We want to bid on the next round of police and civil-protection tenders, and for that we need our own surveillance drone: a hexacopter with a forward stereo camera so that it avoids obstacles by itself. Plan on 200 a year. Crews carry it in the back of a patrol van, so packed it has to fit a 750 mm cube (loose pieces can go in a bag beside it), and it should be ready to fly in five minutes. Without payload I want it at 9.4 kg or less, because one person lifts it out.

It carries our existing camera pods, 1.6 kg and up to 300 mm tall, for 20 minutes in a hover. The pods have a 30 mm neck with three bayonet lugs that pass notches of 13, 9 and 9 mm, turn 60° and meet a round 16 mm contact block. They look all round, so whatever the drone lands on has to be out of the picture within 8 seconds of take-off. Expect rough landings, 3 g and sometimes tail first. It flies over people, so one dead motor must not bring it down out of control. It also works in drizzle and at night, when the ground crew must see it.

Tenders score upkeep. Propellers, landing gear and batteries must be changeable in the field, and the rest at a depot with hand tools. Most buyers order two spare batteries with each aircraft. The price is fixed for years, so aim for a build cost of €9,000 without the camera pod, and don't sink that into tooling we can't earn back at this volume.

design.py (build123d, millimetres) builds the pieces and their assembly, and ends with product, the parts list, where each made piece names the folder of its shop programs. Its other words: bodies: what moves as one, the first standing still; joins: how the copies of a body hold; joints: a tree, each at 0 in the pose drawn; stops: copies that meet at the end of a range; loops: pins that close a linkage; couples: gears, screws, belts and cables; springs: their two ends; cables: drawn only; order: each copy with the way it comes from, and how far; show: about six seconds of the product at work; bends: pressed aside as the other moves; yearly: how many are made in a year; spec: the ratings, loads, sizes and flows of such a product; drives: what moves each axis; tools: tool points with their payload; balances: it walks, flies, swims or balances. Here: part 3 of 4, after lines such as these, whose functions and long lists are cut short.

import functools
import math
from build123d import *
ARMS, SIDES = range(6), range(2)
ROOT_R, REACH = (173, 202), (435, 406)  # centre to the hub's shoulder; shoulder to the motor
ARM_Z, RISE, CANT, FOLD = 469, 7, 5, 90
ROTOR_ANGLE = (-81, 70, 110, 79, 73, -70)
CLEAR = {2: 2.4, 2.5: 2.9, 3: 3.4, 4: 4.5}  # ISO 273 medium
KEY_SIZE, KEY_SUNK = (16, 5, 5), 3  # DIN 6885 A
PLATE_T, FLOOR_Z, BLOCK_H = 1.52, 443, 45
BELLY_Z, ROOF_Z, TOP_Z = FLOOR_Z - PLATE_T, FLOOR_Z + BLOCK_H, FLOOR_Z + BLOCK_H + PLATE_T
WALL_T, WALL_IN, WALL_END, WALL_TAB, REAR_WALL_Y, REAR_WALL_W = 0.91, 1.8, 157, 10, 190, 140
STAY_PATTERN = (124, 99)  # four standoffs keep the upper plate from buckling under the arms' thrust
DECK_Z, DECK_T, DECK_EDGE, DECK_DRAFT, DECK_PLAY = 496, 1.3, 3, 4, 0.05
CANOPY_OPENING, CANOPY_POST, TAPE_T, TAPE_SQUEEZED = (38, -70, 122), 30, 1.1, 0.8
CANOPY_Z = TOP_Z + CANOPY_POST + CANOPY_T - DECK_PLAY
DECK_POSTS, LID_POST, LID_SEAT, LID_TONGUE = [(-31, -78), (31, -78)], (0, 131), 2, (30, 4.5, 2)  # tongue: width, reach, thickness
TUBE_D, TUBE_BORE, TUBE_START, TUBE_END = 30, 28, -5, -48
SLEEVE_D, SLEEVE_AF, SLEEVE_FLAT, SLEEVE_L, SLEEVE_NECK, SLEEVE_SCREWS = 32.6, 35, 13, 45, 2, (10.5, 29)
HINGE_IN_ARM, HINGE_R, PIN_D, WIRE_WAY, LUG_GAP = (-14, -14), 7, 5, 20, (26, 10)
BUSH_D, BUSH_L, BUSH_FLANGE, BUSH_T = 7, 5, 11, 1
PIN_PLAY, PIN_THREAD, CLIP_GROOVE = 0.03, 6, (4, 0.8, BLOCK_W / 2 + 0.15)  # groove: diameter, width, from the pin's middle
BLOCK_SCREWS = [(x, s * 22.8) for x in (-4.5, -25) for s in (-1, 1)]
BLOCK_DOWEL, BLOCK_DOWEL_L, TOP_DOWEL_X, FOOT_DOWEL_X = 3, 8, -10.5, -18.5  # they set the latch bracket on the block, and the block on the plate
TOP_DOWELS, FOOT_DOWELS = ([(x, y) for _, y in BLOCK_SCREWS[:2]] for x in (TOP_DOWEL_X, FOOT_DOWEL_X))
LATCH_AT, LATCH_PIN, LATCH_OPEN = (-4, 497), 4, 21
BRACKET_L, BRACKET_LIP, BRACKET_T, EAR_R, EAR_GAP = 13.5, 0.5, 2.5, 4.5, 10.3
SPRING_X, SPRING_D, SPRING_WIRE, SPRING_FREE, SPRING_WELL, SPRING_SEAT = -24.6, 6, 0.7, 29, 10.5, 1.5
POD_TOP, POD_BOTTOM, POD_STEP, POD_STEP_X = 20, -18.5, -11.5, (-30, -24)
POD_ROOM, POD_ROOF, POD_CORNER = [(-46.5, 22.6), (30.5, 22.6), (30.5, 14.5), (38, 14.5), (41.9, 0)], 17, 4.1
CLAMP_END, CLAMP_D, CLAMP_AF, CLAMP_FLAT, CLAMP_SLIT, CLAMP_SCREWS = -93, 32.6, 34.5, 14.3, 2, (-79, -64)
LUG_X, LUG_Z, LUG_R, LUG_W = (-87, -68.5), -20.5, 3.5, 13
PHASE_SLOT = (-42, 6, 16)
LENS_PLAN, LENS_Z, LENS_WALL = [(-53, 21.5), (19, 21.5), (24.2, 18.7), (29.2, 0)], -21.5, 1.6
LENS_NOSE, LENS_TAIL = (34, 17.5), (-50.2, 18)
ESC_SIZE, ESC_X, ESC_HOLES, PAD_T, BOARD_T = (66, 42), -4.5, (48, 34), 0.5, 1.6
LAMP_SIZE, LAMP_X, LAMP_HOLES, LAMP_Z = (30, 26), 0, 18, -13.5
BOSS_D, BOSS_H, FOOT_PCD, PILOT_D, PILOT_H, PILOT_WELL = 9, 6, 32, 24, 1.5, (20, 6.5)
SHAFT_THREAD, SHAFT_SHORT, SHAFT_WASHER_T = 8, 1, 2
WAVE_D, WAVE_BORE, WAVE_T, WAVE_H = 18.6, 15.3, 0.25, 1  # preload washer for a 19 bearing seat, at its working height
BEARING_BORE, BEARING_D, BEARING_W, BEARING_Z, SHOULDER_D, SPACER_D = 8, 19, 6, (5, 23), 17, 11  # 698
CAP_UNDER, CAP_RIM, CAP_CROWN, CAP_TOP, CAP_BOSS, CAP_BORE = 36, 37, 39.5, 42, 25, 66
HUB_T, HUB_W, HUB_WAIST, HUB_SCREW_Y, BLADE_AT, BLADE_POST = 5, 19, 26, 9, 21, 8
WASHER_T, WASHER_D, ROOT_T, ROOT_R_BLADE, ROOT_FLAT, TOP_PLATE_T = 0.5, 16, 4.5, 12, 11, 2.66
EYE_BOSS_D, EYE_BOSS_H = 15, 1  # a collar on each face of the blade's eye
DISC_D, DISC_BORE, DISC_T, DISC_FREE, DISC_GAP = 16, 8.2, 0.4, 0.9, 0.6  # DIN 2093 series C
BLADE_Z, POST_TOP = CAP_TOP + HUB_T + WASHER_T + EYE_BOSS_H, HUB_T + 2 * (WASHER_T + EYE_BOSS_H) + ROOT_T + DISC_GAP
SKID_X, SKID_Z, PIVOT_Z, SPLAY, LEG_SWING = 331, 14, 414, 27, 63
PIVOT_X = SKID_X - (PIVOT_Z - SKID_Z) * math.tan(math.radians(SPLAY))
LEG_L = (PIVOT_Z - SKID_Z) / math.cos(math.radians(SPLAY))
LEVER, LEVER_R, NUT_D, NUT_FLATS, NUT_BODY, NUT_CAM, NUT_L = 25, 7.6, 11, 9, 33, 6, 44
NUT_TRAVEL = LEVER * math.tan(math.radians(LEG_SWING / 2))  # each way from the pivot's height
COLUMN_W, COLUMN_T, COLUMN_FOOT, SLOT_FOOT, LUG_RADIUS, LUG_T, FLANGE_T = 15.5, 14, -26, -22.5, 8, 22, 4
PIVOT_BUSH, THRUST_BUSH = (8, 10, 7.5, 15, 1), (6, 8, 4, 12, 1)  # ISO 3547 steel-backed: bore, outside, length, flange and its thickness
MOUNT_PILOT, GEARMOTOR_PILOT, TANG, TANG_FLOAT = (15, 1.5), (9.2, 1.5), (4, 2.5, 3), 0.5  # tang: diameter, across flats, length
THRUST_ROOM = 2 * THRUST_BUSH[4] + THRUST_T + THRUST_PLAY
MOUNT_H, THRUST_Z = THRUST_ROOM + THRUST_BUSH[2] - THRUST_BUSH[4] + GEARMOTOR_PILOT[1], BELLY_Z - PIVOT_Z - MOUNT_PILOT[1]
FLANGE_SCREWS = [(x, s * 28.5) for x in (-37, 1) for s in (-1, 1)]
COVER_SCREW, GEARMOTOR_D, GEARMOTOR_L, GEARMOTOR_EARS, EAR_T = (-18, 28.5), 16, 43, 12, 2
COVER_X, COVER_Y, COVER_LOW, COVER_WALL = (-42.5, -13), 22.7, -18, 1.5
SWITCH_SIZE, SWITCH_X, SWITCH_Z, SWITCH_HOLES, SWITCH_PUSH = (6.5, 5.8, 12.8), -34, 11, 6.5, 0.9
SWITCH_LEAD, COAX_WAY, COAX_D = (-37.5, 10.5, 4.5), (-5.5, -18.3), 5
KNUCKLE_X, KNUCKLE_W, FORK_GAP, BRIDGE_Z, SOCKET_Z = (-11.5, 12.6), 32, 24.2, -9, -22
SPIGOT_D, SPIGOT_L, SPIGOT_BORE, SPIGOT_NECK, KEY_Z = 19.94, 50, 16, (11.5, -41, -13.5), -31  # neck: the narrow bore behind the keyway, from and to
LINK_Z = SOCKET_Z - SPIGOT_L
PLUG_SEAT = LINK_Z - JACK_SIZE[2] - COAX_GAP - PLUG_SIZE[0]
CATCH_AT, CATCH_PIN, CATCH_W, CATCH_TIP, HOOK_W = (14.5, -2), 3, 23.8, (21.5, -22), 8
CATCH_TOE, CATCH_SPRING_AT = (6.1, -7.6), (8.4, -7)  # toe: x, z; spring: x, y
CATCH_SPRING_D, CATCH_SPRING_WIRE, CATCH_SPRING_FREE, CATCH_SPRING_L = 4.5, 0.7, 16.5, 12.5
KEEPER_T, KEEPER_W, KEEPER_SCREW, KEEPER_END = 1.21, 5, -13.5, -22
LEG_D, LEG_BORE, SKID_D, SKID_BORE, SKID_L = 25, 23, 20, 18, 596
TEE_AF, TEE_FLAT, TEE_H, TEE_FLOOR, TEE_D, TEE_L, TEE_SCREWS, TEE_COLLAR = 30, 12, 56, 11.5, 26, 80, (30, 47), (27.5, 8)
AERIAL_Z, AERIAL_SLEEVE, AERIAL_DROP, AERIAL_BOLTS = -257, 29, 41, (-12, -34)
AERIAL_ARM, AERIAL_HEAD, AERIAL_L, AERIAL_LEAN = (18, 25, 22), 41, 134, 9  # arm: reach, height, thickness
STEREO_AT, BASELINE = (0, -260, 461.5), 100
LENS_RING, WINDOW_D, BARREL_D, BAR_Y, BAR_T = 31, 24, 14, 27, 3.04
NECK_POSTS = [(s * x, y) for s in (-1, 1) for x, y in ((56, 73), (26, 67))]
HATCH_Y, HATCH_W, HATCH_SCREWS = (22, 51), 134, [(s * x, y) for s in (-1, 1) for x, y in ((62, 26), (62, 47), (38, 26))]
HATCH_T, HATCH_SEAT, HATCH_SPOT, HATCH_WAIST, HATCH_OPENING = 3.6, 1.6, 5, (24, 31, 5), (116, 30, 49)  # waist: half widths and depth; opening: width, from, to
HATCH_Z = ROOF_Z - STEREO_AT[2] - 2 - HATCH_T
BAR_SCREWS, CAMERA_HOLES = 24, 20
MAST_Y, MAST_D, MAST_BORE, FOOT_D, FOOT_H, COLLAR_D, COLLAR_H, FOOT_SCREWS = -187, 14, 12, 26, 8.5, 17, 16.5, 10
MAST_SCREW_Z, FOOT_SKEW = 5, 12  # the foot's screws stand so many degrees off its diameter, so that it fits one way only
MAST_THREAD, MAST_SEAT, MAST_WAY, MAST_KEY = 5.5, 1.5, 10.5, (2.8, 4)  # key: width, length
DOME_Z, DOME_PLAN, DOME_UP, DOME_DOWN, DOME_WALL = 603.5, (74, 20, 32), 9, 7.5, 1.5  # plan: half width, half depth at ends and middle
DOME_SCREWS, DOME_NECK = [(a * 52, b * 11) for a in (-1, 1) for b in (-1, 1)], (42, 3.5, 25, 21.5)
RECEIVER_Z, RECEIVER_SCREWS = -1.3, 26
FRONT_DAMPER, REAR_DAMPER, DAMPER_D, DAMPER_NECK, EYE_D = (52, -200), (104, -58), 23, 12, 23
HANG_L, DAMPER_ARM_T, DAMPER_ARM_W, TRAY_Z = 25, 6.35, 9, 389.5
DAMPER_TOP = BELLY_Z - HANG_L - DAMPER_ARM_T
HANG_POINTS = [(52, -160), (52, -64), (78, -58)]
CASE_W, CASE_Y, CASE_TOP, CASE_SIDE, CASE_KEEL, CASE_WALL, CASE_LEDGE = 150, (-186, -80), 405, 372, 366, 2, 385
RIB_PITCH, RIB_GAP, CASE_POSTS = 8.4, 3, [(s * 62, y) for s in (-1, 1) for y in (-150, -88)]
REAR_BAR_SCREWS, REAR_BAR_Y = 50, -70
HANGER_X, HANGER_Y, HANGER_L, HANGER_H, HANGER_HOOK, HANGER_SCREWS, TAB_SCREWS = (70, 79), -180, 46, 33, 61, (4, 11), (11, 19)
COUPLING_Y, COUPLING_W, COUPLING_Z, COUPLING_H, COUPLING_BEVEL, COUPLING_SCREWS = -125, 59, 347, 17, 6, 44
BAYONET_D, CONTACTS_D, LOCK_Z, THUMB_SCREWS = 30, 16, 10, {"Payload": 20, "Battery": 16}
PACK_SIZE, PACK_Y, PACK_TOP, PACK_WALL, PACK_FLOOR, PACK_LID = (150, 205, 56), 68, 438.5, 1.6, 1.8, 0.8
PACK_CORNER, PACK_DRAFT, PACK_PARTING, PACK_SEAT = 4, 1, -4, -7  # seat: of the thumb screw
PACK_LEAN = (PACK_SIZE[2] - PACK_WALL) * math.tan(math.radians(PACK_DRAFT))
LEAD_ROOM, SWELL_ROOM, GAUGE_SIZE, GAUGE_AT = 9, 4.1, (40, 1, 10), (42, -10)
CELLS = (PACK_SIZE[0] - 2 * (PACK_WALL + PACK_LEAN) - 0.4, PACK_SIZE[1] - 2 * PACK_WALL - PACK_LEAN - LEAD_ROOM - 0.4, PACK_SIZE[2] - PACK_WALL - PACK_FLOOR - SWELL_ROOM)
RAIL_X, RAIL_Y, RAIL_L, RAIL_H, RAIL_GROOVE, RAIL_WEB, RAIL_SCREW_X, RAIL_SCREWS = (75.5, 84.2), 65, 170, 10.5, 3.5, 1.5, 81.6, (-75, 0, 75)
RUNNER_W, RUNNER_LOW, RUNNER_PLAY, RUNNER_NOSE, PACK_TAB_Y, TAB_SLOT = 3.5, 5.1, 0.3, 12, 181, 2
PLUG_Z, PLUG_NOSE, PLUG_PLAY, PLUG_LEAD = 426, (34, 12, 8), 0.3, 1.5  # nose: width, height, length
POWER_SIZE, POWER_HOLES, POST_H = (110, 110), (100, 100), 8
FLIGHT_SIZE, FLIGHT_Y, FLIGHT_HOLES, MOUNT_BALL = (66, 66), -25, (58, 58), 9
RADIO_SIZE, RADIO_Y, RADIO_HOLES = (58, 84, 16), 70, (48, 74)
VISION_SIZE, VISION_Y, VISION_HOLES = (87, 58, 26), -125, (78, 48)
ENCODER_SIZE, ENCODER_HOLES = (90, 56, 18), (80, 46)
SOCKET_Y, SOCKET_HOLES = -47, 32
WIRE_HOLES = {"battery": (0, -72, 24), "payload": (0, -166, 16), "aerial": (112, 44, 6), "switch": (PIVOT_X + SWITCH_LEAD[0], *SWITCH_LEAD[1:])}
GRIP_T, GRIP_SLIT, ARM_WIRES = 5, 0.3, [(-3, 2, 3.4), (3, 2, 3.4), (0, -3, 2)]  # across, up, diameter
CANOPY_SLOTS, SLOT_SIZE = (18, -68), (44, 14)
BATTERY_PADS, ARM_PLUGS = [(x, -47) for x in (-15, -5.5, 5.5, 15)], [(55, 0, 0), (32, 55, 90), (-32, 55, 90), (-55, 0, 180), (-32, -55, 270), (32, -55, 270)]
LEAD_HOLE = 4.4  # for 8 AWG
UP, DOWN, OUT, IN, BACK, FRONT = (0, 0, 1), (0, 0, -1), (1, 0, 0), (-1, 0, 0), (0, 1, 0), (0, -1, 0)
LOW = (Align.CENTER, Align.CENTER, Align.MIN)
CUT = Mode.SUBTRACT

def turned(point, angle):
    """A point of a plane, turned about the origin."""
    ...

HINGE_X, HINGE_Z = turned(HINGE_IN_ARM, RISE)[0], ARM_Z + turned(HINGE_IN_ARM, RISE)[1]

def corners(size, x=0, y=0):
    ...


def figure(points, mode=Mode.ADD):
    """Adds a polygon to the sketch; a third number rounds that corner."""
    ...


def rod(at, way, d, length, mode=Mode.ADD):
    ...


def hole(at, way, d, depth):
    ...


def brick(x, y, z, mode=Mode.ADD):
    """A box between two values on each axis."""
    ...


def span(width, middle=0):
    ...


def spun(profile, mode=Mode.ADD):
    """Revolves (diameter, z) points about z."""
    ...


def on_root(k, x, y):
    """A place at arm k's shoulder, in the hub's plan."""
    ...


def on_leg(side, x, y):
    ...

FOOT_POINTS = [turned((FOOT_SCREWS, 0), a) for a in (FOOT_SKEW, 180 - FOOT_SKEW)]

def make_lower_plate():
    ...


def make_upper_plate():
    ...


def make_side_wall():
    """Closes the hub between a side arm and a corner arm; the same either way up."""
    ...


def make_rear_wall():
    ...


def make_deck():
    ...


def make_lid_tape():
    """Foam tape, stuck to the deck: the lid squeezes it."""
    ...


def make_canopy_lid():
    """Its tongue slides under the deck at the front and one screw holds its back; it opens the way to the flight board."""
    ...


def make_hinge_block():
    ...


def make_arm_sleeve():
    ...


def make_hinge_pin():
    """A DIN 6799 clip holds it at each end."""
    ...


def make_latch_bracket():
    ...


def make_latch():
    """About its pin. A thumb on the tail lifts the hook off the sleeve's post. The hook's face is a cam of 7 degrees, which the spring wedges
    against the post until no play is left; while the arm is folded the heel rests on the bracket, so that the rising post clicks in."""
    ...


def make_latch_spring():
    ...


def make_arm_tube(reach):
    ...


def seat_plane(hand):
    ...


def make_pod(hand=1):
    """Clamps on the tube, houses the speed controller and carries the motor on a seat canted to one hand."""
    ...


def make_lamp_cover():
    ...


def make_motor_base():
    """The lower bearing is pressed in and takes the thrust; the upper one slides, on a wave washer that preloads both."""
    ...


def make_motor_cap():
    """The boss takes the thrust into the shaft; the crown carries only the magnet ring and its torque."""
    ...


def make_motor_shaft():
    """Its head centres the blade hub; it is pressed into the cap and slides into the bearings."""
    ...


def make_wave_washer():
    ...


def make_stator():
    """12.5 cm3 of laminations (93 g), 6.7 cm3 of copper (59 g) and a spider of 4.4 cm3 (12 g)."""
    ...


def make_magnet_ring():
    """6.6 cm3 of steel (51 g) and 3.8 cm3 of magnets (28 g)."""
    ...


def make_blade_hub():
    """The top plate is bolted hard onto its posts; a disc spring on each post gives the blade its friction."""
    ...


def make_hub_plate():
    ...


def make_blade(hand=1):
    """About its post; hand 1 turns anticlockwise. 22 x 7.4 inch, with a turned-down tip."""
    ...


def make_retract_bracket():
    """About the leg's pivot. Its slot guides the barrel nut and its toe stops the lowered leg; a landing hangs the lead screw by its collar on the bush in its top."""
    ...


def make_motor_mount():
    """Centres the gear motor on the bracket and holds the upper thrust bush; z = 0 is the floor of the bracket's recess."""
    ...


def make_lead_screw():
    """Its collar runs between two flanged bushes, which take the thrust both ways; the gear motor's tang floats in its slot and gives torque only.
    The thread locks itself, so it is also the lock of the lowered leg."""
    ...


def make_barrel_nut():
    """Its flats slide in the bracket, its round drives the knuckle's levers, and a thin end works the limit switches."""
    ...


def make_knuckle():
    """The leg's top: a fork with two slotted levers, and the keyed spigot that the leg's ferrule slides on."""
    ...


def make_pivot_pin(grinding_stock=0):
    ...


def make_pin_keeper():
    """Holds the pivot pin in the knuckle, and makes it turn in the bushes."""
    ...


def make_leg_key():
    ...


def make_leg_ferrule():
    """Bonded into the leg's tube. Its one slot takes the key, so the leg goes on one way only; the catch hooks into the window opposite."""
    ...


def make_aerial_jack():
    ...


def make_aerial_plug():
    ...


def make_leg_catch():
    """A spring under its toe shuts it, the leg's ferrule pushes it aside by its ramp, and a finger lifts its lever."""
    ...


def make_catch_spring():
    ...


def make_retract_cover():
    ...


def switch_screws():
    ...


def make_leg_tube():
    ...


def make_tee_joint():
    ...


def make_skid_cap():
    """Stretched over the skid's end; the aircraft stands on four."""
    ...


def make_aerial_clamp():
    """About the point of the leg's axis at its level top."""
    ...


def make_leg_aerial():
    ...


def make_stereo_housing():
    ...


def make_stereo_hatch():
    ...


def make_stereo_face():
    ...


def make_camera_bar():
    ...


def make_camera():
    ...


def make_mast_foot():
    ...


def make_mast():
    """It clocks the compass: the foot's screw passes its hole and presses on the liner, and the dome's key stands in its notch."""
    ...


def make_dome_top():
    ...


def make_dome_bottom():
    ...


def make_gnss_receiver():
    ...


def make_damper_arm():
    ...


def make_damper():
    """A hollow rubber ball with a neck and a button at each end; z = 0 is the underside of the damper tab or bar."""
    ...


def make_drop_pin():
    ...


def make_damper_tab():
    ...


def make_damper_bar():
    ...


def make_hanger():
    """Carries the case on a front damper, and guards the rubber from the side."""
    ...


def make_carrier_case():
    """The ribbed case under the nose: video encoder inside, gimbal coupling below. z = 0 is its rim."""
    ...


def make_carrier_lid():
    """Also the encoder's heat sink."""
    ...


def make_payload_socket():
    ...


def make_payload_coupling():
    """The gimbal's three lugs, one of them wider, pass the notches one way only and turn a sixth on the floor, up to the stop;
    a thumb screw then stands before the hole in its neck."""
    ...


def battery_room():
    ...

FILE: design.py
def make_battery_case():
    """z = 0 lies one wall above its rim; it slides forward on two runners with tapered noses, until its plug's flange meets the socket."""
    (width, length, high), w, tab = PACK_SIZE, PACK_WALL, PACK_TAB_Y - PACK_Y
    front, back, side = PACK_CORNER - length / 2, length / 2 - PACK_CORNER, width / 2
    with BuildPart() as case:
        with BuildSketch(Plane.YZ):
            figure([(front, 1 - RUNNER_LOW), (front + RUNNER_NOSE, -RUNNER_LOW), (back, -RUNNER_LOW), (back, -w), (front + RUNNER_NOSE, -w), (front, -w - 1)])
        extrude(amount=side + RUNNER_W, both=True)
        with BuildSketch():
            for s in (-1, 1):
                figure([(s * side, front), (s * (side + RUNNER_W), front + RUNNER_NOSE), (s * (side + RUNNER_W), front)])
        extrude(amount=-RUNNER_LOW, mode=CUT)
        with BuildSketch(Plane.XY.offset(PACK_PARTING)) as plan:
            RectangleRounded(width, length, PACK_CORNER)
        extrude(amount=-w - PACK_PARTING)
        extrude(plan.sketch, amount=-high - PACK_PARTING, taper=PACK_DRAFT)
        fillet(case.edges().group_by(Axis.Z)[0], 1.5 * w)
        add(battery_room(), mode=CUT)
        with BuildSketch(Plane.XY.offset(PACK_PARTING)):
            figure([(-12, length / 2), (12, length / 2), (12, tab + 8, 4), (-12, tab + 8, 4)])
        extrude(amount=-w - PACK_PARTING)
        for towards, reach in ((UP, BELLY_Z - PACK_TOP - PACK_PARTING), (DOWN, PACK_PARTING - PACK_SEAT)):
            with Locations(Plane((0, tab, PACK_PARTING), z_dir=towards)):
                Cone(5.5, 5.3, reach, align=LOW)
        with BuildSketch():
            with Locations((0, tab)):
                SlotCenterToCenter(TAB_SLOT, CLEAR[4], rotation=90)
        extrude(amount=10, both=True, mode=CUT)
        brick(span(PLUG_NOSE[0] + 2.2), (-length / 2, 2 * w - length / 2), span(PLUG_NOSE[1] + 2.2, PLUG_Z - PACK_TOP), CUT)
        hole((GAUGE_AT[0], length / 2, GAUGE_AT[1]), FRONT, 3, 2 * w)
        with BuildSketch(Plane.XZ.offset(-length / 2)):
            with Locations((0, -30)), GridLocations(RIB_PITCH, 0, 13, 1):
                SlotOverall(26, RIB_GAP, rotation=90)
        extrude(amount=2 * w, mode=CUT)
    return case.part


def make_battery_cells():
    with BuildPart() as cells:
        Box(*CELLS, align=LOW)
        fillet(cells.edges(), 2.5)
    return cells.part


def make_battery_lid():
    with BuildPart() as lid:
        with BuildSketch():
            RectangleRounded(*PACK_SIZE[:2], 4)
        extrude(amount=PACK_LID)
    return lid.part


def make_battery_rail():
    """A channel that holds the pack's runner from above and below, with a boss at each screw."""
    (inner, outer), web = RAIL_X, RAIL_X[0] + RAIL_GROOVE + RAIL_WEB
    with BuildPart() as rail:
        with BuildSketch():
            bosses = [p for y in RAIL_SCREWS for p in ((web, y - 7, 5.7), (outer, y - 2.5, 2), (outer, y + 2.5, 2), (web, y + 7, 5.7))]
            figure([(inner, -RAIL_L / 2), (web, -RAIL_L / 2), *bosses, (web, RAIL_L / 2), (inner, RAIL_L / 2)])
        extrude(amount=-RAIL_H)
        brick((inner, inner + RAIL_GROOVE), span(RAIL_L), (PACK_TOP - RUNNER_LOW - BELLY_Z, PACK_TOP - PACK_WALL + RUNNER_PLAY - BELLY_Z), CUT)
        for y in RAIL_SCREWS:
            hole((RAIL_SCREW_X, y, 0), DOWN, 3, RAIL_H)
    return rail.part


# ---------------------------------------------------------------- boards and bought parts

def board(size, holes, screw, leads=()):
    with BuildPart() as bare:
        with BuildSketch():
            RectangleRounded(*size, 3)
            with Locations(*holes):
                Circle((screw + 0.2) / 2, mode=CUT)
            for at in leads:
                with Locations(at):
                    Circle(LEAD_HOLE / 2, mode=CUT)
        extrude(amount=BOARD_T)
    return bare.part


def make_speed_controller():
    return board(ESC_SIZE, corners(ESC_HOLES), 2.5)


def make_lamp_board():
    return board(LAMP_SIZE, [(0, LAMP_HOLES / 2), (0, -LAMP_HOLES / 2)], 2.5)


def make_power_board():
    return board(POWER_SIZE, corners(POWER_HOLES), 3, BATTERY_PADS)


def make_flight_board():
    return board(FLIGHT_SIZE, corners(FLIGHT_HOLES), 3)


def make_thermal_pad():
    with BuildPart() as pad:
        with BuildSketch():
            RectangleRounded(*ESC_SIZE, 3)
            with Locations(*corners(ESC_HOLES)):
                Circle(CLEAR[2.5] / 2, mode=CUT)
        extrude(amount=PAD_T)
    return pad.part


def module(size, holes, fins=0):
    """A boxed electronic unit with four M3 holes in its foot."""
    with BuildPart() as unit:
        Box(*size, align=LOW)
        if fins:
            with Locations((0, 0, size[2])), GridLocations(6, 0, int(size[0] / 6) - 3, 1):
                Box(4, size[1], 2 * fins, mode=CUT)
        for x, y in corners(holes):
            hole((x, y, 0), UP, 3, 6)
    return unit.part


def block(size):
    with BuildPart() as unit:
        Box(*size, align=LOW)
    return unit.part


def ring(bore, d, length):
    with BuildPart() as part:
        Cylinder(d / 2, length, align=LOW)
        if bore:
            Cylinder(bore / 2, length, align=LOW, mode=CUT)
    return part.part


def flanged_bush(bore, d, length, flange, t):
    with BuildPart() as bush:
        spun([(bore, t), (flange, t), (flange, 0), (d, 0), (d, t - length + 0.5), (d - 0.6, t - length), (bore, t - length)])
    return bush.part


def grommet(d, bore, panel, lip=2, thick=1.5, stretch=0):
    """For a hole of d in a panel whose upper face is z = 0; stretch draws it out along y into an oval."""
    with BuildPart() as part:
        for across, low, high, mode in ((d + 2 * lip, 0, thick, Mode.ADD), (d, -panel, 0, Mode.ADD), (d + 2 * lip, -panel - thick, -panel, Mode.ADD), (bore, -panel - thick, thick, CUT)):
            with BuildSketch(Plane.XY.offset(low)):
                SlotOverall(across + stretch, across, rotation=90) if stretch else Circle(across / 2)
            extrude(amount=high - low, mode=mode)
    return part.part


def make_cable_grip():
    """Holds the arm's wires at each end of the tube, so that neither folding nor shaking pulls on a solder joint. Slits let the finished harness in from the side."""
    with BuildPart() as grip:
        with BuildSketch(Plane.YZ):
            Circle(TUBE_BORE / 2 + 0.1)
            for y, z, d in ARM_WIRES:
                with Locations(Pos(y, z) * Rot(0, 0, math.degrees(math.atan2(z, y)))):
                    Circle(d / 2, mode=CUT)
                    Rectangle(TUBE_BORE, GRIP_SLIT, align=(Align.MIN, Align.CENTER), mode=CUT)
        extrude(amount=GRIP_T)
    return grip.part


def slit_sleeve(bore, d, length):
    """It clips round a lead that has its plugs on."""
    with BuildPart() as sleeve:
        add(ring(bore, d, length))
        brick(span(GRIP_SLIT), (0, d), (0, length), CUT)
    return sleeve.part


def make_board_damper():
    """A soft hollow ball, buttoned into the plate and the board. Four carry the flight board at about 24 Hz, half the rotors' speed in a hover."""
    top, below, above = POST_H + BOARD_T, CLEAR[3], 3.2
    with BuildPart() as damper:
        spun([(0, -PLATE_T - 2.5), (2, -PLATE_T - 2.5), (5, -PLATE_T - 0.5), (5, -PLATE_T), (below, -PLATE_T), (below, 0), (6, 0), (MOUNT_BALL, 2.5, 2), (MOUNT_BALL, POST_H - 2.5, 2), (6, POST_H),
              (above, POST_H), (above, top), (5, top), (5, top + 0.5), (2, top + 2.5), (1.2, top + 2.5), (1.2, POST_H - 1), (5, POST_H - 1), (MOUNT_BALL - 2, POST_H - 3), (MOUNT_BALL - 2, 3), (5, 1), (0, 1)])
    return damper.part


def standoff(size, across, length):
    with BuildPart() as post:
        with BuildSketch():
            RegularPolygon(across / 2, 6, major_radius=False)
            Circle(size / 2, mode=CUT)
        extrude(amount=length)
    return post.part


HEADS = {"ISO7380": {2.5: (4.7, 1.4, 1.5), 3: (5.7, 1.65, 2), 4: (7.6, 2.2, 2.5)}, "ISO4762": {2: (3.8, 2, 1.5), 3: (5.5, 3, 2.5)}, "TAPPING": {2.2: (4.2, 1.8, 0), 2.9: (5.5, 2.4, 0)}}


@functools.cache
def screw(standard):
    kind, size = standard.split()
    m, length = map(float, size.lstrip("M").split("x"))
    d, high, key = HEADS[kind][m]
    crown = {"ISO7380": [(d, 0.15 * high), (0.9 * d, 0.4 * high), (0.42 * d, high)], "ISO4762": [(d, 0.9 * high), (0.9 * d, high)], "TAPPING": [(d, 0.55 * high), (0.66 * d, high)]}[kind]
    tip = [(0.2 * m, -length), (m, 0.8 * m - length)] if kind == "TAPPING" else [(0.77 * m, -length), (m, 0.12 * m - length)]
    with BuildPart() as part:
        spun([(0, -length), *tip, (m, 0), (d, 0), *crown, (0, high)])
        with BuildSketch(Plane.XY.offset(high)):
            if key:
                RegularPolygon(key / 2, 6, major_radius=False)
            else:
                Rectangle(0.55 * d, 0.12 * d)
                Rectangle(0.12 * d, 0.55 * d)
        extrude(amount=-0.6 * high, mode=CUT)
    return part.part


def make_blade_spring():
    """Drawn unloaded."""
    with BuildPart() as disc:
        spun([(DISC_BORE, 0), (DISC_BORE, DISC_T), (DISC_D, DISC_FREE), (DISC_D, DISC_FREE - DISC_T)])
    return disc.part

def make_e_clip():
    with BuildPart() as clip:
        with BuildSketch():
            Circle(4.5)
            Circle(2, mode=CUT)
            figure([(0, 1.67), (2, 1.67), (5, 3), (5, -3), (2, -1.67), (0, -1.67)], CUT)
        extrude(amount=0.7)
    return clip.part


def make_gear_motor():
    with BuildPart() as motor:
        with BuildSketch():
            SlotCenterToCenter(2 * GEARMOTOR_EARS, 7, rotation=90)
            with GridLocations(0, 2 * GEARMOTOR_EARS, 1, 2):
                Circle(CLEAR[3] / 2, mode=CUT)
        extrude(amount=EAR_T)
        Cylinder(GEARMOTOR_D / 2, GEARMOTOR_L, align=LOW)
        rod((0, 0, 0), DOWN, GEARMOTOR_PILOT[0] - 0.05, GEARMOTOR_PILOT[1])
        hole((0, 0, -GEARMOTOR_PILOT[1]), UP, TANG[0] + 0.05, 12)
    return motor.part


def make_gear_motor_shaft():
    (d, flats, length), face = TANG, -GEARMOTOR_PILOT[1]
    with BuildPart() as shaft:
        rod((0, 0, face - length), UP, d, length + 11.9)
        for s in (-1, 1):
            brick((s * flats / 2, s * d), span(2 * d), (face - length, face), CUT)
    return shaft.part


def make_limit_switch():
    with BuildPart() as switch:
        Box(*SWITCH_SIZE)
        for s in (-1, 1):
            hole((0, SWITCH_SIZE[1] / 2, s * SWITCH_HOLES / 2), FRONT, 2, SWITCH_SIZE[1])
    return switch.part


def make_switch_lever():
    x, tip = SWITCH_SIZE[0] / 2, -LEVER - NUT_CAM / 2 - SWITCH_X + SWITCH_PUSH
    with BuildPart() as lever:
        with BuildSketch(Plane.XZ):
            figure([(x, -6), (x + 0.3, -6), (x + 0.3, -4.5), (tip, NUT_TRAVEL - SWITCH_Z), (tip, 7), (tip - 0.3, 7), (tip - 0.3, NUT_TRAVEL - SWITCH_Z), (x, -4.5)])
        extrude(amount=1.8, both=True)
    return lever.part


def make_battery_socket():
    """Its funnel gathers the plug, and its contacts float."""
    wide, high, length = PLUG_NOSE
    with BuildPart() as socket:
        brick(span(wide + 10), span(18), (PLUG_Z - high / 2 - 4 - BELLY_Z, 0))
        brick(span(wide + 2 * PLUG_PLAY), (8.5 - length, 9), span(high + 2 * PLUG_PLAY, PLUG_Z - BELLY_Z), CUT)
        chamfer(socket.faces().sort_by(Axis.Y)[-1].inner_wires()[0].edges(), PLUG_LEAD)
        for s in (-1, 1):
            hole((s * SOCKET_HOLES / 2, 0, 0), DOWN, 3, 6)
    return socket.part


def make_battery_plug():
    (wide, high, length), flange = PLUG_NOSE, SOCKET_Y + 9 - PACK_Y + PACK_SIZE[1] / 2
    with BuildPart() as plug:
        brick(span(wide + 2), (0, PACK_WALL), span(high + 2))
        brick(span(wide + 6), (flange, 0), span(high + 6))
        brick(span(wide), (flange - length, 0), span(high))
        chamfer(plug.edges().group_by(Axis.Y)[0], PLUG_LEAD)
    return plug.part


def make_thumb_screw(length):
    with BuildPart() as part:
        spun([(0, -length), (4, -length), (4, 0), (8, 0), (8, 6), (16, 6), (16, 9.5), (0, 9.5)])
    return part.part


def make_clinch_nut():
    with BuildPart() as nut:
        spun([(4, -0.9), (5.4, -0.9), (5.4, 0), (7.9, 0), (7.9, 2), (4, 2)])
    return nut.part


# ---------------------------------------------------------------- where each copy stands

def at(point, way=UP):
    return Plane(point, z_dir=way).location


def each(frames, *places):
    return [frame * place for frame in frames for place in places]


def flat(points, z, way=UP):
    return [at((x, y, z), way) for x, y in points]


HAND = [1 - 2 * (k % 2) for k in ARMS]  # 1: the rotor turns anticlockwise, seen from above
ROOT = [Rot(0, 0, 60 * k) * Pos(ROOT_R[k % 3 > 0], 0, 0) for k in ARMS]
ARM = [root * Pos(0, 0, ARM_Z) * Rot(0, -RISE, 0) for root in ROOT]
POD = [ARM[k] * Pos(REACH[k % 3 > 0], 0, 0) for k in ARMS]
MOTOR = [POD[k] * seat_plane(HAND[k]).location for k in ARMS]
ROTOR = [MOTOR[k] * Rot(0, 0, ROTOR_ANGLE[k]) for k in ARMS]
BLADE = each(ROTOR, *[Rot(0, 0, a) * Pos(BLADE_AT, 0, BLADE_Z) for a in (0, 180)])
LATCH = each(ROOT, Pos(LATCH_AT[0], 0, LATCH_AT[1]))
ESC = each(POD, Pos(ESC_X, 0, POD_ROOF - PAD_T) * Rot(180, 0, 0))
LAMP = each(POD, Pos(LAMP_X, 0, LAMP_Z + BOARD_T) * Rot(180, 0, 0))
PIVOT = [Rot(0, 0, 180 * s) * Pos(PIVOT_X, 0, PIVOT_Z) for s in SIDES]
THRUST = each(PIVOT, Pos(-LEVER, 0, THRUST_Z))
GEARMOTOR = each(THRUST, Pos(0, 0, MOUNT_H))
SWITCH = each(PIVOT, *[Pos(SWITCH_X, COVER_Y - SWITCH_SIZE[1] / 2, s * SWITCH_Z) * Rot(90 - 90 * s, 0, 0) for s in (1, -1)])
LEG = each(PIVOT, Rot(0, -SPLAY, 0))
SKID = each(LEG, Pos(0, 0, -LEG_L))
AERIAL = each(LEG, Pos(0, 0, AERIAL_Z) * Rot(0, SPLAY, 0))
STEREO, DOME, CASE, PACK = Pos(*STEREO_AT), Pos(0, MAST_Y, DOME_Z), Pos(0, 0, CASE_TOP), Pos(0, PACK_Y, PACK_TOP)
CAMERA = [STEREO * Pos(s * BASELINE / 2, BAR_Y, 0) * Rot(90, 0, 0) for s in (-1, 1)]
FLIPPED = lambda z: Pos(0, 0, z) * Rot(0, 180, 0)  # a flat piece serves the left side upside down
BLOCK_POINTS, FLANGE_POINTS = [on_root(k, *p) for k in ARMS for p in BLOCK_SCREWS], [on_leg(s, *p) for s in SIDES for p in FLANGE_SCREWS]
HANG_BOTH, DAMPERS = [(s * x, y) for s in (1, -1) for x, y in HANG_POINTS], [(s * x, y) for x, y in (FRONT_DAMPER, REAR_DAMPER) for s in (1, -1)]
NECK_POINTS = [(x, STEREO_AT[1] + y) for x, y in NECK_POSTS]
MAST_LOW, MAST_L, TRAY_TOP = TOP_Z + MAST_SEAT, DOME_Z - DOME_DOWN - 1 - TOP_Z - MAST_SEAT, TRAY_Z + PLATE_T
LID_Z, PINNED_DAMPERS = CANOPY_Z + DECK_PLAY + TAPE_SQUEEZED, [DAMPERS[0], DAMPERS[3]]

PLACES = {
    "Lower plate": [Pos(0, 0, BELLY_Z)], "Upper plate": [Pos(0, 0, ROOF_Z)], "Deck": [Pos(0, 0, TOP_Z + DECK_PLAY)],
    "Side wall": [Pos(0, 0, FLOOR_Z + BLOCK_H / 2) * Rot(*r) for r in ((0, 0, 0), (180, 0, 0), (0, 180, 0), (0, 0, 180))],
    "Rear wall": [Pos(0, REAR_WALL_Y + WALL_T / 2, FLOOR_Z + BLOCK_H / 2) * Rot(90, 0, 0)],
    "Lid tape": [Pos(0, 0, CANOPY_Z + DECK_PLAY)], "Canopy lid": [Pos(0, 0, LID_Z)], "Canopy screw": flat([LID_POST], LID_Z + LID_SEAT), "Deck screw": flat(DECK_POSTS, CANOPY_Z + DECK_PLAY),
    "Canopy post": flat([*DECK_POSTS, LID_POST], TOP_Z), "Canopy post screw": flat([*DECK_POSTS, LID_POST], ROOF_Z, DOWN),
    "Block dowel": each(ROOT, *flat(TOP_DOWELS, TOP_Z + BRACKET_T, DOWN), *flat(FOOT_DOWELS, BELLY_Z)),
    "Hinge block": each(ROOT, Pos(0, 0, FLOOR_Z)), "Block screw": flat(BLOCK_POINTS + corners(STAY_PATTERN), BELLY_Z, DOWN),
    "Upper plate screw": flat([p for i, p in enumerate(BLOCK_POINTS) if i % 4 > 1] + FLANGE_POINTS + corners(STAY_PATTERN), TOP_Z),
    "Hinge pin": each(ROOT, at((HINGE_X, 0, HINGE_Z), FRONT)), "Hinge clip": each(ROOT, *[Plane((HINGE_X, s * (CLIP_GROOVE[2] + 0.05), HINGE_Z), IN, (0, s, 0)).location for s in (-1, 1)]),
    "Hinge bush": each(ARM, *[at((HINGE_IN_ARM[0], s * SLEEVE_AF / 2, HINGE_IN_ARM[1]), (0, s, 0)) for s in (-1, 1)]),
    "Latch bracket": each(ROOT, Pos(0, 0, TOP_Z)), "Latch bracket screw": each(ROOT, *flat(BLOCK_SCREWS[:2], TOP_Z + BRACKET_T)),
    "Latch": LATCH, "Latch pin": each(LATCH, at((0, -10, 0), BACK)), "Latch spring": each(ROOT, Pos(SPRING_X, 0, ROOF_Z - SPRING_WELL)),
    "Arm sleeve": ARM, "Side arm tube": ARM[::3], "Corner arm tube": [ARM[k] for k in ARMS if k % 3],
    "Sleeve screw": each(ARM, *[at((x, s * SLEEVE_AF / 2, 0), (0, s, 0)) for s in (-1, 1) for x in SLEEVE_SCREWS]),
    "Cable grip": [place for k in ARMS for place in (ARM[k] * Pos(TUBE_START, 0, 0), POD[k] * Pos(TUBE_END - GRIP_T, 0, 0))], "Pod grommet": each(POD, Pos(PHASE_SLOT[0], 0, POD_TOP)),
    "Canopy grommet": [Pos(0, y, TOP_Z) * Rot(0, 0, 90) for y in CANOPY_SLOTS], "Mast sleeve": [Pos(0, MAST_Y, ROOF_Z)], "Mast liner": [Pos(0, MAST_Y, MAST_LOW)],
    "Coax sleeve": each(LEG, at((COAX_WAY[0], KNUCKLE_W / 2, COAX_WAY[1]), FRONT)),
    **{f"{use.capitalize()} grommet": flat([(x, y), (-x, -y)] if x else [(x, y)], FLOOR_Z) for use, (x, y, _) in WIRE_HOLES.items()},
    "Pod CCW": POD[::2], "Pod CW": POD[1::2],
    "Pinch screw": each(POD, *[at((x, -LUG_W / 2, LUG_Z), FRONT) for x in LUG_X]), "Locating screw": each(POD, *flat([(x, 0) for x in CLAMP_SCREWS], CLAMP_AF / 2)),
    "Thermal pad": each(POD, Pos(ESC_X, 0, POD_ROOF - PAD_T)), "Speed controller": ESC, "Controller screw": each(ESC, *flat(corners(ESC_HOLES), BOARD_T)),
    "Lamp cover": POD, "Lamp board": LAMP, "Lamp board screw": each(POD, *flat([(LAMP_X, s * LAMP_HOLES / 2) for s in (-1, 1)], LAMP_Z + BOARD_T)),
    "Lamp cover screw": each(POD, *[at((x, s * y, z), DOWN) for (x, y), z in ((LENS_NOSE, POD_STEP - 1.5), (LENS_TAIL, LENS_Z)) for s in (-1, 1)]),
    "Motor base": MOTOR, "Motor screw, thread lock": each(MOTOR, *flat([turned((FOOT_PCD / 2, 0), 45 + 90 * i) for i in range(4)], -4, DOWN)), "Motor stator": MOTOR,
    "Motor bearing outer ring": each(MOTOR, *[Pos(0, 0, z) for z in BEARING_Z]), "Motor bearing inner ring": each(MOTOR, *[Pos(0, 0, z) for z in BEARING_Z]),
    "Preload washer": each(MOTOR, Pos(0, 0, BEARING_Z[1] - WAVE_H)), "Bearing spacer": each(MOTOR, Pos(0, 0, BEARING_Z[0] + BEARING_W)), "Cap spacer": each(MOTOR, Pos(0, 0, BEARING_Z[1] + BEARING_W)),
    "Motor magnet ring": ROTOR, "Motor cap": ROTOR, "Motor shaft": ROTOR,
    "Shaft washer": each(MOTOR, Pos(0, 0, BEARING_Z[0] - SHAFT_WASHER_T)), "Shaft screw, thread lock": each(MOTOR, at((0, 0, BEARING_Z[0] - SHAFT_WASHER_T), DOWN)),
    "Blade hub": each(ROTOR, Pos(0, 0, CAP_TOP)), "Hub screw": each(ROTOR, *flat([(0, s * HUB_SCREW_Y) for s in (-1, 1)], CAP_TOP + HUB_T)),
    "Blade CCW": [b for i, b in enumerate(BLADE) if HAND[i // 2] > 0], "Blade CW": [b for i, b in enumerate(BLADE) if HAND[i // 2] < 0],
    "Blade washer": each(BLADE, Pos(0, 0, -EYE_BOSS_H - WASHER_T), Pos(0, 0, ROOT_T + EYE_BOSS_H)), "Blade spring": each(BLADE, Pos(0, 0, ROOT_T + EYE_BOSS_H + WASHER_T)), "Hub plate": each(ROTOR, Pos(0, 0, CAP_TOP + POST_TOP)),
    "Blade bolt, thread lock": each(BLADE, Pos(0, 0, CAP_TOP + POST_TOP + TOP_PLATE_T - BLADE_Z)),
    "Retract bracket": PIVOT, "Hub standoff": flat(FLANGE_POINTS + corners(STAY_PATTERN), FLOOR_Z), "Retract screw": flat(FLANGE_POINTS, BELLY_Z - FLANGE_T, DOWN),
    "Pivot bush": each(PIVOT, *[at((0, s * LUG_T / 2, 0), (0, s, 0)) for s in (-1, 1)]), "Thrust bush": each(THRUST, Location(), at((0, 0, THRUST_ROOM), DOWN)),
    "Retract motor": GEARMOTOR, "Retract motor shaft": GEARMOTOR, "Retract motor mount": THRUST, "Retract lead screw": THRUST, "Retract motor screw": each(GEARMOTOR, *flat([(0, s * GEARMOTOR_EARS) for s in (-1, 1)], EAR_T)),
    "Barrel nut": each(PIVOT, Pos(-LEVER, 0, NUT_TRAVEL) * Rot(90, 0, 0)),
    "Retract cover": PIVOT, "Retract cover screw": each(PIVOT, *flat([(COVER_SCREW[0], s * COVER_SCREW[1]) for s in (-1, 1)], BELLY_Z - PIVOT_Z - FLANGE_T - 2.5, DOWN)),
    "Limit switch": SWITCH, "Limit switch lever": SWITCH, "Switch screw": each(PIVOT, *[at((SWITCH_X, COVER_Y + COVER_WALL, z), BACK) for z in switch_screws()]),
    "Knuckle": LEG, "Pivot pin": each(LEG, Rot(90, 0, 0)),
    "Pin keeper": each(LEG, *[Rot(0, 0, a) * Pos(0, -KNUCKLE_W / 2, 0) * Rot(90, 0, 0) for a in (0, 180)]),
    "Keeper screw, thread lock": each(LEG, *[at((0, s * (KNUCKLE_W / 2 + KEEPER_T), z), (0, s, 0)) for s in (-1, 1) for z in (0, KEEPER_SCREW)]),
    "Leg key": each(LEG, Plane((KEY_SUNK - SPIGOT_D / 2, 0, KEY_Z), UP, IN).location), "Leg ferrule": LEG,
    "Leg catch": LEG, "Catch spring": each(LEG, Pos(*CATCH_SPRING_AT, CATCH_TOE[1] - CATCH_SPRING_L)),
    "Catch pin": each(LEG, at((CATCH_AT[0], -15, CATCH_AT[1]), BACK)),
    "Aerial jack": each(LEG, Pos(0, 0, LINK_Z)), "Aerial plug": each(LEG, Pos(0, 0, PLUG_SEAT)),
    "Leg tube": LEG, "Tee joint": SKID, "Tee screw": each(SKID, *[at((TEE_AF / 2, 0, z), OUT) for z in TEE_SCREWS]),
    "Skid tube": each(SKID, at((0, -SKID_L / 2, 0), BACK)), "Skid cap": each(SKID, *[at((0, s * SKID_L / 2, 0), (0, s, 0)) for s in (-1, 1)]),
    "Aerial clamp": AERIAL, "Leg aerial": AERIAL, "Aerial screw": each(AERIAL, Pos(-AERIAL_ARM[0] - 4, 0, 0)),
    "Clamp bolt": [LEG[s] * at((0, (2 * s - 1) * (AERIAL_SLEEVE / 2 - 0.4), AERIAL_Z + z), (0, 2 * s - 1, 0)) for s in SIDES for z in AERIAL_BOLTS],
    "Clamp nut": [LEG[s] * at((0, (1 - 2 * s) * (AERIAL_SLEEVE / 2 - 0.4), AERIAL_Z + z), (0, 1 - 2 * s, 0)) for s in SIDES for z in AERIAL_BOLTS],
    "Stereo housing": [STEREO], "Stereo face": [STEREO], "Stereo hatch": [STEREO * Pos(0, 0, HATCH_Z)], "Hatch screw": each([STEREO], *flat(HATCH_SCREWS, HATCH_Z + HATCH_SEAT)),
    "Camera window": [STEREO * at((s * BASELINE / 2, 2, 0), BACK) for s in (-1, 1)], "Camera": CAMERA, "Camera bar": [STEREO * Pos(0, BAR_Y + BAR_T, 0) * Rot(90, 0, 0)],
    "Camera screw": each(CAMERA, *flat(corners((CAMERA_HOLES, CAMERA_HOLES - 2)), -BAR_T, DOWN)), "Camera bar screw": [STEREO * at((s * BAR_SCREWS, BAR_Y, 0), FRONT) for s in (-1, 1)],
    "Stereo screw": flat(NECK_POINTS, BELLY_Z, DOWN) + flat(NECK_POINTS, TOP_Z),
    "Mast foot": [Pos(0, MAST_Y, TOP_Z)], "Mast foot screw": flat([(x, MAST_Y + y) for x, y in FOOT_POINTS], ROOF_Z, DOWN),
    "Mast": [Pos(0, MAST_Y, MAST_LOW)], "Mast screw": [at((0, MAST_Y - (MAST_BORE - 0.1) / 2 - 8, TOP_Z + MAST_SCREW_Z), FRONT)],
    "Dome bottom": [DOME], "Dome top": [DOME], "Dome screw": each([DOME], *flat(DOME_SCREWS, -2, DOWN)),
    "GNSS receiver": [DOME * Pos(0, 0, RECEIVER_Z)], "Receiver screw": each([DOME], *flat([(s * RECEIVER_SCREWS, 0) for s in (-1, 1)], RECEIVER_Z + BOARD_T)),
    "Power board": [Pos(0, 0, FLOOR_Z + POST_H)], "Power board post": flat(corners(POWER_HOLES), FLOOR_Z),
    "Power board screw": flat(corners(POWER_HOLES), BELLY_Z, DOWN) + flat(corners(POWER_HOLES), FLOOR_Z + POST_H + BOARD_T),
    "Flight board": [Pos(0, FLIGHT_Y, TOP_Z + POST_H)], "Flight board damper": flat(corners(FLIGHT_HOLES, y=FLIGHT_Y), TOP_Z),
    "Radio module": [Pos(0, RADIO_Y, TOP_Z)], "Radio screw": flat(corners(RADIO_HOLES, y=RADIO_Y), ROOF_Z, DOWN),
    "Vision computer": [Pos(0, VISION_Y, FLOOR_Z)], "Vision screw": flat(corners(VISION_HOLES, y=VISION_Y), BELLY_Z, DOWN),
    "Hanging post": flat(HANG_BOTH, BELLY_Z - HANG_L), "Post top screw": flat(HANG_BOTH, FLOOR_Z), "Damper arm screw": flat(HANG_BOTH, DAMPER_TOP, DOWN),
    "Damper arm": [Pos(0, 0, DAMPER_TOP), FLIPPED(DAMPER_TOP + DAMPER_ARM_T)], "Damper": flat(DAMPERS, TRAY_Z), "Drop pin": flat(PINNED_DAMPERS, TRAY_Z), "Drop washer": flat(PINNED_DAMPERS, TRAY_Z - 9),
    "Damper tab": [Pos(0, 0, TRAY_Z), FLIPPED(TRAY_TOP)], "Damper bar": [Pos(0, 0, TRAY_Z)], "Damper bar screw": flat([(s * REAR_BAR_SCREWS, REAR_BAR_Y) for s in (-1, 1)], TRAY_TOP),
    "Hanger": [Pos(0, HANGER_Y, TRAY_TOP) * Rot(0, 0, a) for a in (0, 180)], "Tab screw": flat([(s * sum(HANGER_X) / 2, HANGER_Y - y) for s in (1, -1) for y in TAB_SCREWS], TRAY_Z, DOWN),
    "Hanger screw": [at((s * (HANGER_X[0] + 2.5), HANGER_Y, TRAY_TOP + z), (s, 0, 0)) for s in (1, -1) for z in HANGER_SCREWS],
    "Carrier case": [CASE], "Carrier lid": [CASE], "Carrier lid screw": flat(CASE_POSTS, CASE_TOP + WALL_T),
    "Video encoder": [Pos(0, COUPLING_Y, CASE_TOP) * Rot(180, 0, 0)], "Encoder screw": flat(corners(ENCODER_HOLES, y=COUPLING_Y), CASE_TOP + WALL_T),
    "Payload socket": [Pos(0, CASE_Y[0] + 7, CASE_TOP + WALL_T)], "Payload socket screw": flat([(s * 19, CASE_Y[0] + 7) for s in (-1, 1)], CASE_TOP, DOWN),
    "Payload coupling": [Pos(0, COUPLING_Y, COUPLING_Z)], "Coupling screw": flat(corners((COUPLING_SCREWS, COUPLING_SCREWS), y=COUPLING_Y), CASE_KEEL + 2.8),
    "Payload contacts": [Pos(0, COUPLING_Y, COUPLING_Z + 9)], "Payload thumb screw": [at((0, COUPLING_Y + COUPLING_W / 2, COUPLING_Z + LOCK_Z), BACK)],
    "Battery rail": [Pos(0, RAIL_Y, BELLY_Z) * Rot(0, 0, a) for a in (0, 180)], "Rail screw": flat([(s * RAIL_SCREW_X, RAIL_Y + y) for s in (1, -1) for y in RAIL_SCREWS], FLOOR_Z),
    "Battery socket": [Pos(0, SOCKET_Y, BELLY_Z)], "Battery socket screw": flat([(s * SOCKET_HOLES / 2, SOCKET_Y) for s in (-1, 1)], FLOOR_Z),
    "Battery case": [PACK], "Battery lid": [PACK * Pos(0, 0, -PACK_WALL)], "Battery cells": [PACK * Pos(0, (LEAD_ROOM - PACK_LEAN) / 2, PACK_FLOOR - PACK_SIZE[2])], "Battery plug": [Pos(0, PACK_Y - PACK_SIZE[1] / 2, PLUG_Z)],
    "Battery button": [PACK * Pos(GAUGE_AT[0], (PACK_SIZE[1] + GAUGE_SIZE[1]) / 2, GAUGE_AT[1] - GAUGE_SIZE[2] / 2)], "Battery nut": [Pos(0, PACK_TAB_Y, FLOOR_Z)], "Battery thumb screw": [at((0, PACK_TAB_Y, PACK_TOP + PACK_SEAT), DOWN)],
}

# Machine screws carry a nylon locking patch; those named for it are set with liquid thread lock instead.
# Sleeve and locating screws clamp nothing: their tips stand in the tube's holes as shear pins.
SCREWS = {
    "ISO7380 M4x8": ["Block screw", "Upper plate screw"], "ISO7380 M4x10": ["Latch bracket screw", "Shaft screw, thread lock", "Motor screw, thread lock", "Blade bolt, thread lock"],
    "ISO7380 M4x12": ["Retract screw"], "ISO4762 M3x12": ["Hub screw"],
    "ISO7380 M3x4": ["Sleeve screw", "Locating screw"], "ISO7380 M3x5": ["Power board screw"],
    "ISO7380 M3x6": ["Keeper screw, thread lock", "Retract cover screw", "Deck screw", "Canopy post screw", "Mast foot screw", "Radio screw", "Vision screw", "Post top screw", "Tab screw", "Encoder screw", "Payload socket screw", "Rail screw", "Battery socket screw"],
    "ISO7380 M3x12": ["Pinch screw", "Damper arm screw", "Retract motor screw"], "ISO7380 M3x8": ["Mast screw"], "ISO7380 M3x10": ["Coupling screw", "Canopy screw"], "ISO7380 M3x35": ["Clamp bolt"],
    "ISO7380 M2.5x5": ["Controller screw"], "ISO7380 M2.5x8": ["Lamp cover screw", "Camera screw"], "ISO4762 M2x6": ["Switch screw"],
    "TAPPING 2.2x6.5": ["Lamp board screw", "Hatch screw", "Dome screw", "Receiver screw"], "TAPPING 2.9x13": ["Tee screw"],
    "TAPPING 2.9x9.5": ["Aerial screw", "Camera bar screw", "Stereo screw", "Damper bar screw", "Hanger screw", "Carrier lid screw"],
}
STANDARD = {name: standard for standard, names in SCREWS.items() for name in names}


def copies(name, shape=None):
    shape = screw(STANDARD[name]) if shape is None else shape
    return [place * shape for place in PLACES[name]]


if __name__ == "__main__":
    assembly = Compound(children=[
        *copies("Lower plate", make_lower_plate()),  # Lower plate
        *copies("Upper plate", make_upper_plate()),  # Upper plate
        *copies("Deck", make_deck()),  # Deck
        *copies("Side wall", make_side_wall()),  # Side wall
        *copies("Rear wall", make_rear_wall()),  # Rear wall
        *copies("Lid tape", make_lid_tape()),  # Lid tape
        *copies("Canopy lid", make_canopy_lid()),  # Canopy lid
        *copies("Canopy screw"),  # Canopy screw
        *copies("Deck screw"),  # Deck screw
        *copies("Canopy post", standoff(3, 5.5, CANOPY_POST)),  # Canopy post
        *copies("Canopy post screw"),  # Canopy post screw
        *copies("Hinge block", make_hinge_block()),  # Hinge block
        *copies("Block dowel", ring(0, BLOCK_DOWEL, BLOCK_DOWEL_L)),  # Block dowel
        *copies("Block screw"),  # Block screw
        *copies("Upper plate screw"),  # Upper plate screw
        *copies("Hinge pin", make_hinge_pin()),  # Hinge pin
        *copies("Hinge clip", make_e_clip()),  # Hinge clip
        *copies("Hinge bush", flanged_bush(PIN_D, BUSH_D, BUSH_L, BUSH_FLANGE, BUSH_T)),  # Hinge bush
        *copies("Latch bracket", make_latch_bracket()),  # Latch bracket
        *copies("Latch bracket screw"),  # Latch bracket screw
        *copies("Latch", make_latch()),  # Latch
        *copies("Latch pin", ring(0, LATCH_PIN, 20)),  # Latch pin
        *copies("Latch spring", make_latch_spring()),  # Latch spring
        *copies("Arm sleeve", make_arm_sleeve()),  # Arm sleeve
        *copies("Side arm tube", make_arm_tube(REACH[0])),  # Side arm tube
        *copies("Corner arm tube", make_arm_tube(REACH[1])),  # Corner arm tube
        *copies("Sleeve screw"),  # Sleeve screw
        *copies("Cable grip", make_cable_grip()),  # Cable grip
        *copies("Pod grommet", grommet(PHASE_SLOT[1], 3.6, POD_TOP - POD_ROOF, 1, 0.8, PHASE_SLOT[2] - PHASE_SLOT[1])),  # Pod grommet
        *copies("Coax sleeve", slit_sleeve(2, COAX_D + 0.2, 3)),  # Coax sleeve
        *copies("Canopy grommet", grommet(SLOT_SIZE[1], SLOT_SIZE[1] - 2, PLATE_T, 1.5, 1, SLOT_SIZE[0] - SLOT_SIZE[1])),  # Canopy grommet
        *copies("Mast sleeve", slit_sleeve(2.8, MAST_WAY + 0.4, 3)),  # Mast sleeve
        *copies("Battery grommet", grommet(WIRE_HOLES["battery"][2], 19, PLATE_T)),  # Battery grommet
        *copies("Payload grommet", grommet(WIRE_HOLES["payload"][2], 12, PLATE_T)),  # Payload grommet
        *copies("Aerial grommet", grommet(WIRE_HOLES["aerial"][2], 4, PLATE_T)),  # Aerial grommet
        *copies("Switch grommet", grommet(WIRE_HOLES["switch"][2], 3.4, PLATE_T + FLANGE_T, 0.8, 1)),  # Switch grommet
        *copies("Pod CCW", make_pod(1)),  # Pod CCW
        *copies("Pod CW", make_pod(-1)),  # Pod CW
        *copies("Pinch screw"),  # Pinch screw
        *copies("Locating screw"),  # Locating screw
        *copies("Thermal pad", make_thermal_pad()),  # Thermal pad
        *copies("Speed controller", make_speed_controller()),  # Speed controller
        *copies("Controller screw"),  # Controller screw
        *copies("Lamp cover", make_lamp_cover()),  # Lamp cover
        *copies("Lamp board", make_lamp_board()),  # Lamp board
        *copies("Lamp board screw"),  # Lamp board screw
        *copies("Lamp cover screw"),  # Lamp cover screw
        *copies("Motor base", make_motor_base()),  # Motor base
        *copies("Motor screw, thread lock"),  # Motor screw, thread lock
        *copies("Motor stator", make_stator()),  # Motor stator
        *copies("Motor bearing outer ring", ring(11.6, BEARING_D, BEARING_W)),  # Motor bearing outer ring
        *copies("Motor bearing inner ring", ring(BEARING_BORE, 11.5, BEARING_W)),  # Motor bearing inner ring
        *copies("Preload washer", make_wave_washer()),  # Preload washer
        *copies("Bearing spacer", ring(BEARING_BORE + 0.1, SPACER_D, BEARING_Z[1] - BEARING_Z[0] - BEARING_W)),  # Bearing spacer
        *copies("Cap spacer", ring(BEARING_BORE + 0.1, SPACER_D, CAP_UNDER - BEARING_Z[1] - BEARING_W)),  # Cap spacer
        *copies("Motor magnet ring", make_magnet_ring()),  # Motor magnet ring
        *copies("Motor cap", make_motor_cap()),  # Motor cap
        *copies("Motor shaft", make_motor_shaft()),  # Motor shaft
        *copies("Shaft washer", ring(4.3, SPACER_D, SHAFT_WASHER_T)),  # Shaft washer
        *copies("Shaft screw, thread lock"),  # Shaft screw, thread lock
        *copies("Blade hub", make_blade_hub()),  # Blade hub
        *copies("Hub screw"),  # Hub screw
        *copies("Blade CCW", make_blade(1)),  # Blade CCW
        *copies("Blade CW", make_blade(-1)),  # Blade CW
        *copies("Blade washer", ring(BLADE_POST + 0.1, WASHER_D, WASHER_T)),  # Blade washer
        *copies("Blade spring", make_blade_spring()),  # Blade spring
        *copies("Hub plate", make_hub_plate()),  # Hub plate
        *copies("Blade bolt, thread lock"),  # Blade bolt, thread lock

        *copies("Retract bracket", make_retract_bracket()),  # Retract bracket
        *copies("Hub standoff", standoff(4, 7, BLOCK_H)),  # Hub standoff
        *copies("Retract screw"),  # Retract screw
        *copies("Pivot bush", flanged_bush(*PIVOT_BUSH)),  # Pivot bush
        *copies("Thrust bush", flanged_bush(*THRUST_BUSH)),  # Thrust bush
        *copies("Retract motor", make_gear_motor()),  # Retract motor
        *copies("Retract motor shaft", make_gear_motor_shaft()),  # Retract motor shaft
        *copies("Retract motor mount", make_motor_mount()),  # Retract motor mount
        *copies("Retract lead screw", make_lead_screw()),  # Retract lead screw
        *copies("Retract motor screw"),  # Retract motor screw
        *copies("Barrel nut", make_barrel_nut()),  # Barrel nut
        *copies("Retract cover", make_retract_cover()),  # Retract cover
        *copies("Retract cover screw"),  # Retract cover screw
        *copies("Limit switch", make_limit_switch()),  # Limit switch
        *copies("Limit switch lever", make_switch_lever()),  # Limit switch lever
        *copies("Switch screw"),  # Switch screw
        *copies("Knuckle", make_knuckle()),  # Knuckle
        *copies("Pivot pin", make_pivot_pin()),  # Pivot pin
        *copies("Leg key", make_leg_key()),  # Leg key
        *copies("Pin keeper", make_pin_keeper()),  # Pin keeper
        *copies("Keeper screw, thread lock"),  # Keeper screw, thread lock
        *copies("Leg catch", make_leg_catch()),  # Leg catch
        *copies("Catch spring", make_catch_spring()),  # Catch spring
        *copies("Catch pin", ring(0, CATCH_PIN, 30)),  # Catch pin
        *copies("Aerial jack", make_aerial_jack()),  # Aerial jack
        *copies("Aerial plug", make_aerial_plug()),  # Aerial plug
        *copies("Leg ferrule", make_leg_ferrule()),  # Leg ferrule
        *copies("Leg tube", make_leg_tube()),  # Leg tube
        *copies("Tee joint", make_tee_joint()),  # Tee joint
        *copies("Tee screw"),  # Tee screw
        *copies("Skid tube", ring(SKID_BORE, SKID_D, SKID_L)),  # Skid tube
        *copies("Skid cap", make_skid_cap()),  # Skid cap
        *copies("Aerial clamp", make_aerial_clamp()),  # Aerial clamp
        *copies("Leg aerial", make_leg_aerial()),  # Leg aerial
        *copies("Aerial screw"),  # Aerial screw
        *copies("Clamp bolt"),  # Clamp bolt
        *copies("Clamp nut", standoff(3, 5.5, 4)),  # Clamp nut
        *copies("Stereo housing", make_stereo_housing()),  # Stereo housing
        *copies("Stereo face", make_stereo_face()),  # Stereo face
        *copies("Stereo hatch", make_stereo_hatch()),  # Stereo hatch
        *copies("Hatch screw"),  # Hatch screw
        *copies("Camera window", ring(0, WINDOW_D, 1)),  # Camera window
        *copies("Camera", make_camera()),  # Camera
        *copies("Camera bar", make_camera_bar()),  # Camera bar
        *copies("Camera screw"),  # Camera screw
        *copies("Camera bar screw"),  # Camera bar screw
        *copies("Stereo screw"),  # Stereo screw
        *copies("Mast foot", make_mast_foot()),  # Mast foot
        *copies("Mast foot screw"),  # Mast foot screw
        *copies("Mast", make_mast()),  # Mast
        *copies("Mast liner", ring(MAST_WAY, MAST_BORE - 0.1, 12)),  # Mast liner
        *copies("Mast screw"),  # Mast screw
        *copies("Dome bottom", make_dome_bottom()),  # Dome bottom
        *copies("Dome top", make_dome_top()),  # Dome top
        *copies("Dome screw"),  # Dome screw
        *copies("GNSS receiver", make_gnss_receiver()),  # GNSS receiver
        *copies("Receiver screw"),  # Receiver screw
        *copies("Power board", make_power_board()),  # Power board
        *copies("Power board post", standoff(3, 5.5, POST_H)),  # Power board post
        *copies("Power board screw"),  # Power board screw
        *copies("Flight board", make_flight_board()),  # Flight board
        *copies("Flight board damper", make_board_damper()),  # Flight board damper
        *copies("Radio module", module(RADIO_SIZE, RADIO_HOLES, 3)),  # Radio module
        *copies("Radio screw"),  # Radio screw
        *copies("Vision computer", module(VISION_SIZE, VISION_HOLES, 10)),  # Vision computer
        *copies("Vision screw"),  # Vision screw
        *copies("Hanging post", standoff(3, 5.5, HANG_L)),  # Hanging post
        *copies("Post top screw"),  # Post top screw
        *copies("Damper arm screw"),  # Damper arm screw
        *copies("Damper arm", make_damper_arm()),  # Damper arm
        *copies("Damper", make_damper()),  # Damper
        *copies("Drop pin", make_drop_pin()),  # Drop pin
        *copies("Drop washer", ring(3.7, 13, 1)),  # Drop washer
        *copies("Damper tab", make_damper_tab()),  # Damper tab
        *copies("Damper bar", make_damper_bar()),  # Damper bar
        *copies("Damper bar screw"),  # Damper bar screw
        *copies("Hanger", make_hanger()),  # Hanger
        *copies("Tab screw"),  # Tab screw
        *copies("Hanger screw"),  # Hanger screw
        *copies("Carrier case", make_carrier_case()),  # Carrier case
        *copies("Carrier lid", make_carrier_lid()),  # Carrier lid
        *copies("Carrier lid screw"),  # Carrier lid screw
        *copies("Video encoder", module(ENCODER_SIZE, ENCODER_HOLES, 5)),  # Video encoder
        *copies("Encoder screw"),  # Encoder screw
        *copies("Payload socket", make_payload_socket()),  # Payload socket
        *copies("Payload socket screw"),  # Payload socket screw
        *copies("Payload coupling", make_payload_coupling()),  # Payload coupling
        *copies("Coupling screw"),  # Coupling screw
        *copies("Payload contacts", ring(5, CONTACTS_D, 13)),  # Payload contacts
        *copies("Payload thumb screw", make_thumb_screw(THUMB_SCREWS["Payload"])),  # Payload thumb screw
        *copies("Battery rail", make_battery_rail()),  # Battery rail
        *copies("Rail screw"),  # Rail screw
        *copies("Battery socket", make_battery_socket()),  # Battery socket
        *copies("Battery socket screw"),  # Battery socket screw
        *copies("Battery case", make_battery_case()),  # Battery case
        *copies("Battery lid", make_battery_lid()),  # Battery lid
        *copies("Battery cells", make_battery_cells()),  # Battery cells
        *copies("Battery plug", make_battery_plug()),  # Battery plug
        *copies("Battery button", block(GAUGE_SIZE)),  # Battery button
        *copies("Battery nut", make_clinch_nut()),  # Battery nut
        *copies("Battery thumb screw", make_thumb_screw(THUMB_SCREWS["Battery"])),  # Battery thumb screw
    ])


# ---------------------------------------------------------------- product

def named(*names):
    return [f"{name}-{i + 1}" for name in names for i in range(len(PLACES[name]))]


def part_of(k, count, *names):
    """The copies that belong to the k-th of count like units."""
    return [copy for name in names for i, copy in enumerate(named(name)) if i * count // len(PLACES[name]) == k]


def point(frame, *xyz):
    return list((frame * Pos(*xyz)).position)


def way(frame, xyz):
    return list((frame * Pos(*xyz)).position - frame.position)


def made(folder, material, finish, **more):
    return {"folder": folder, "material": material, "finish": finish, **more}


def bought(what, material, finish, grams, **more):
    return {"bought": what, "material": material, "finish": finish, "grams": grams, **more}
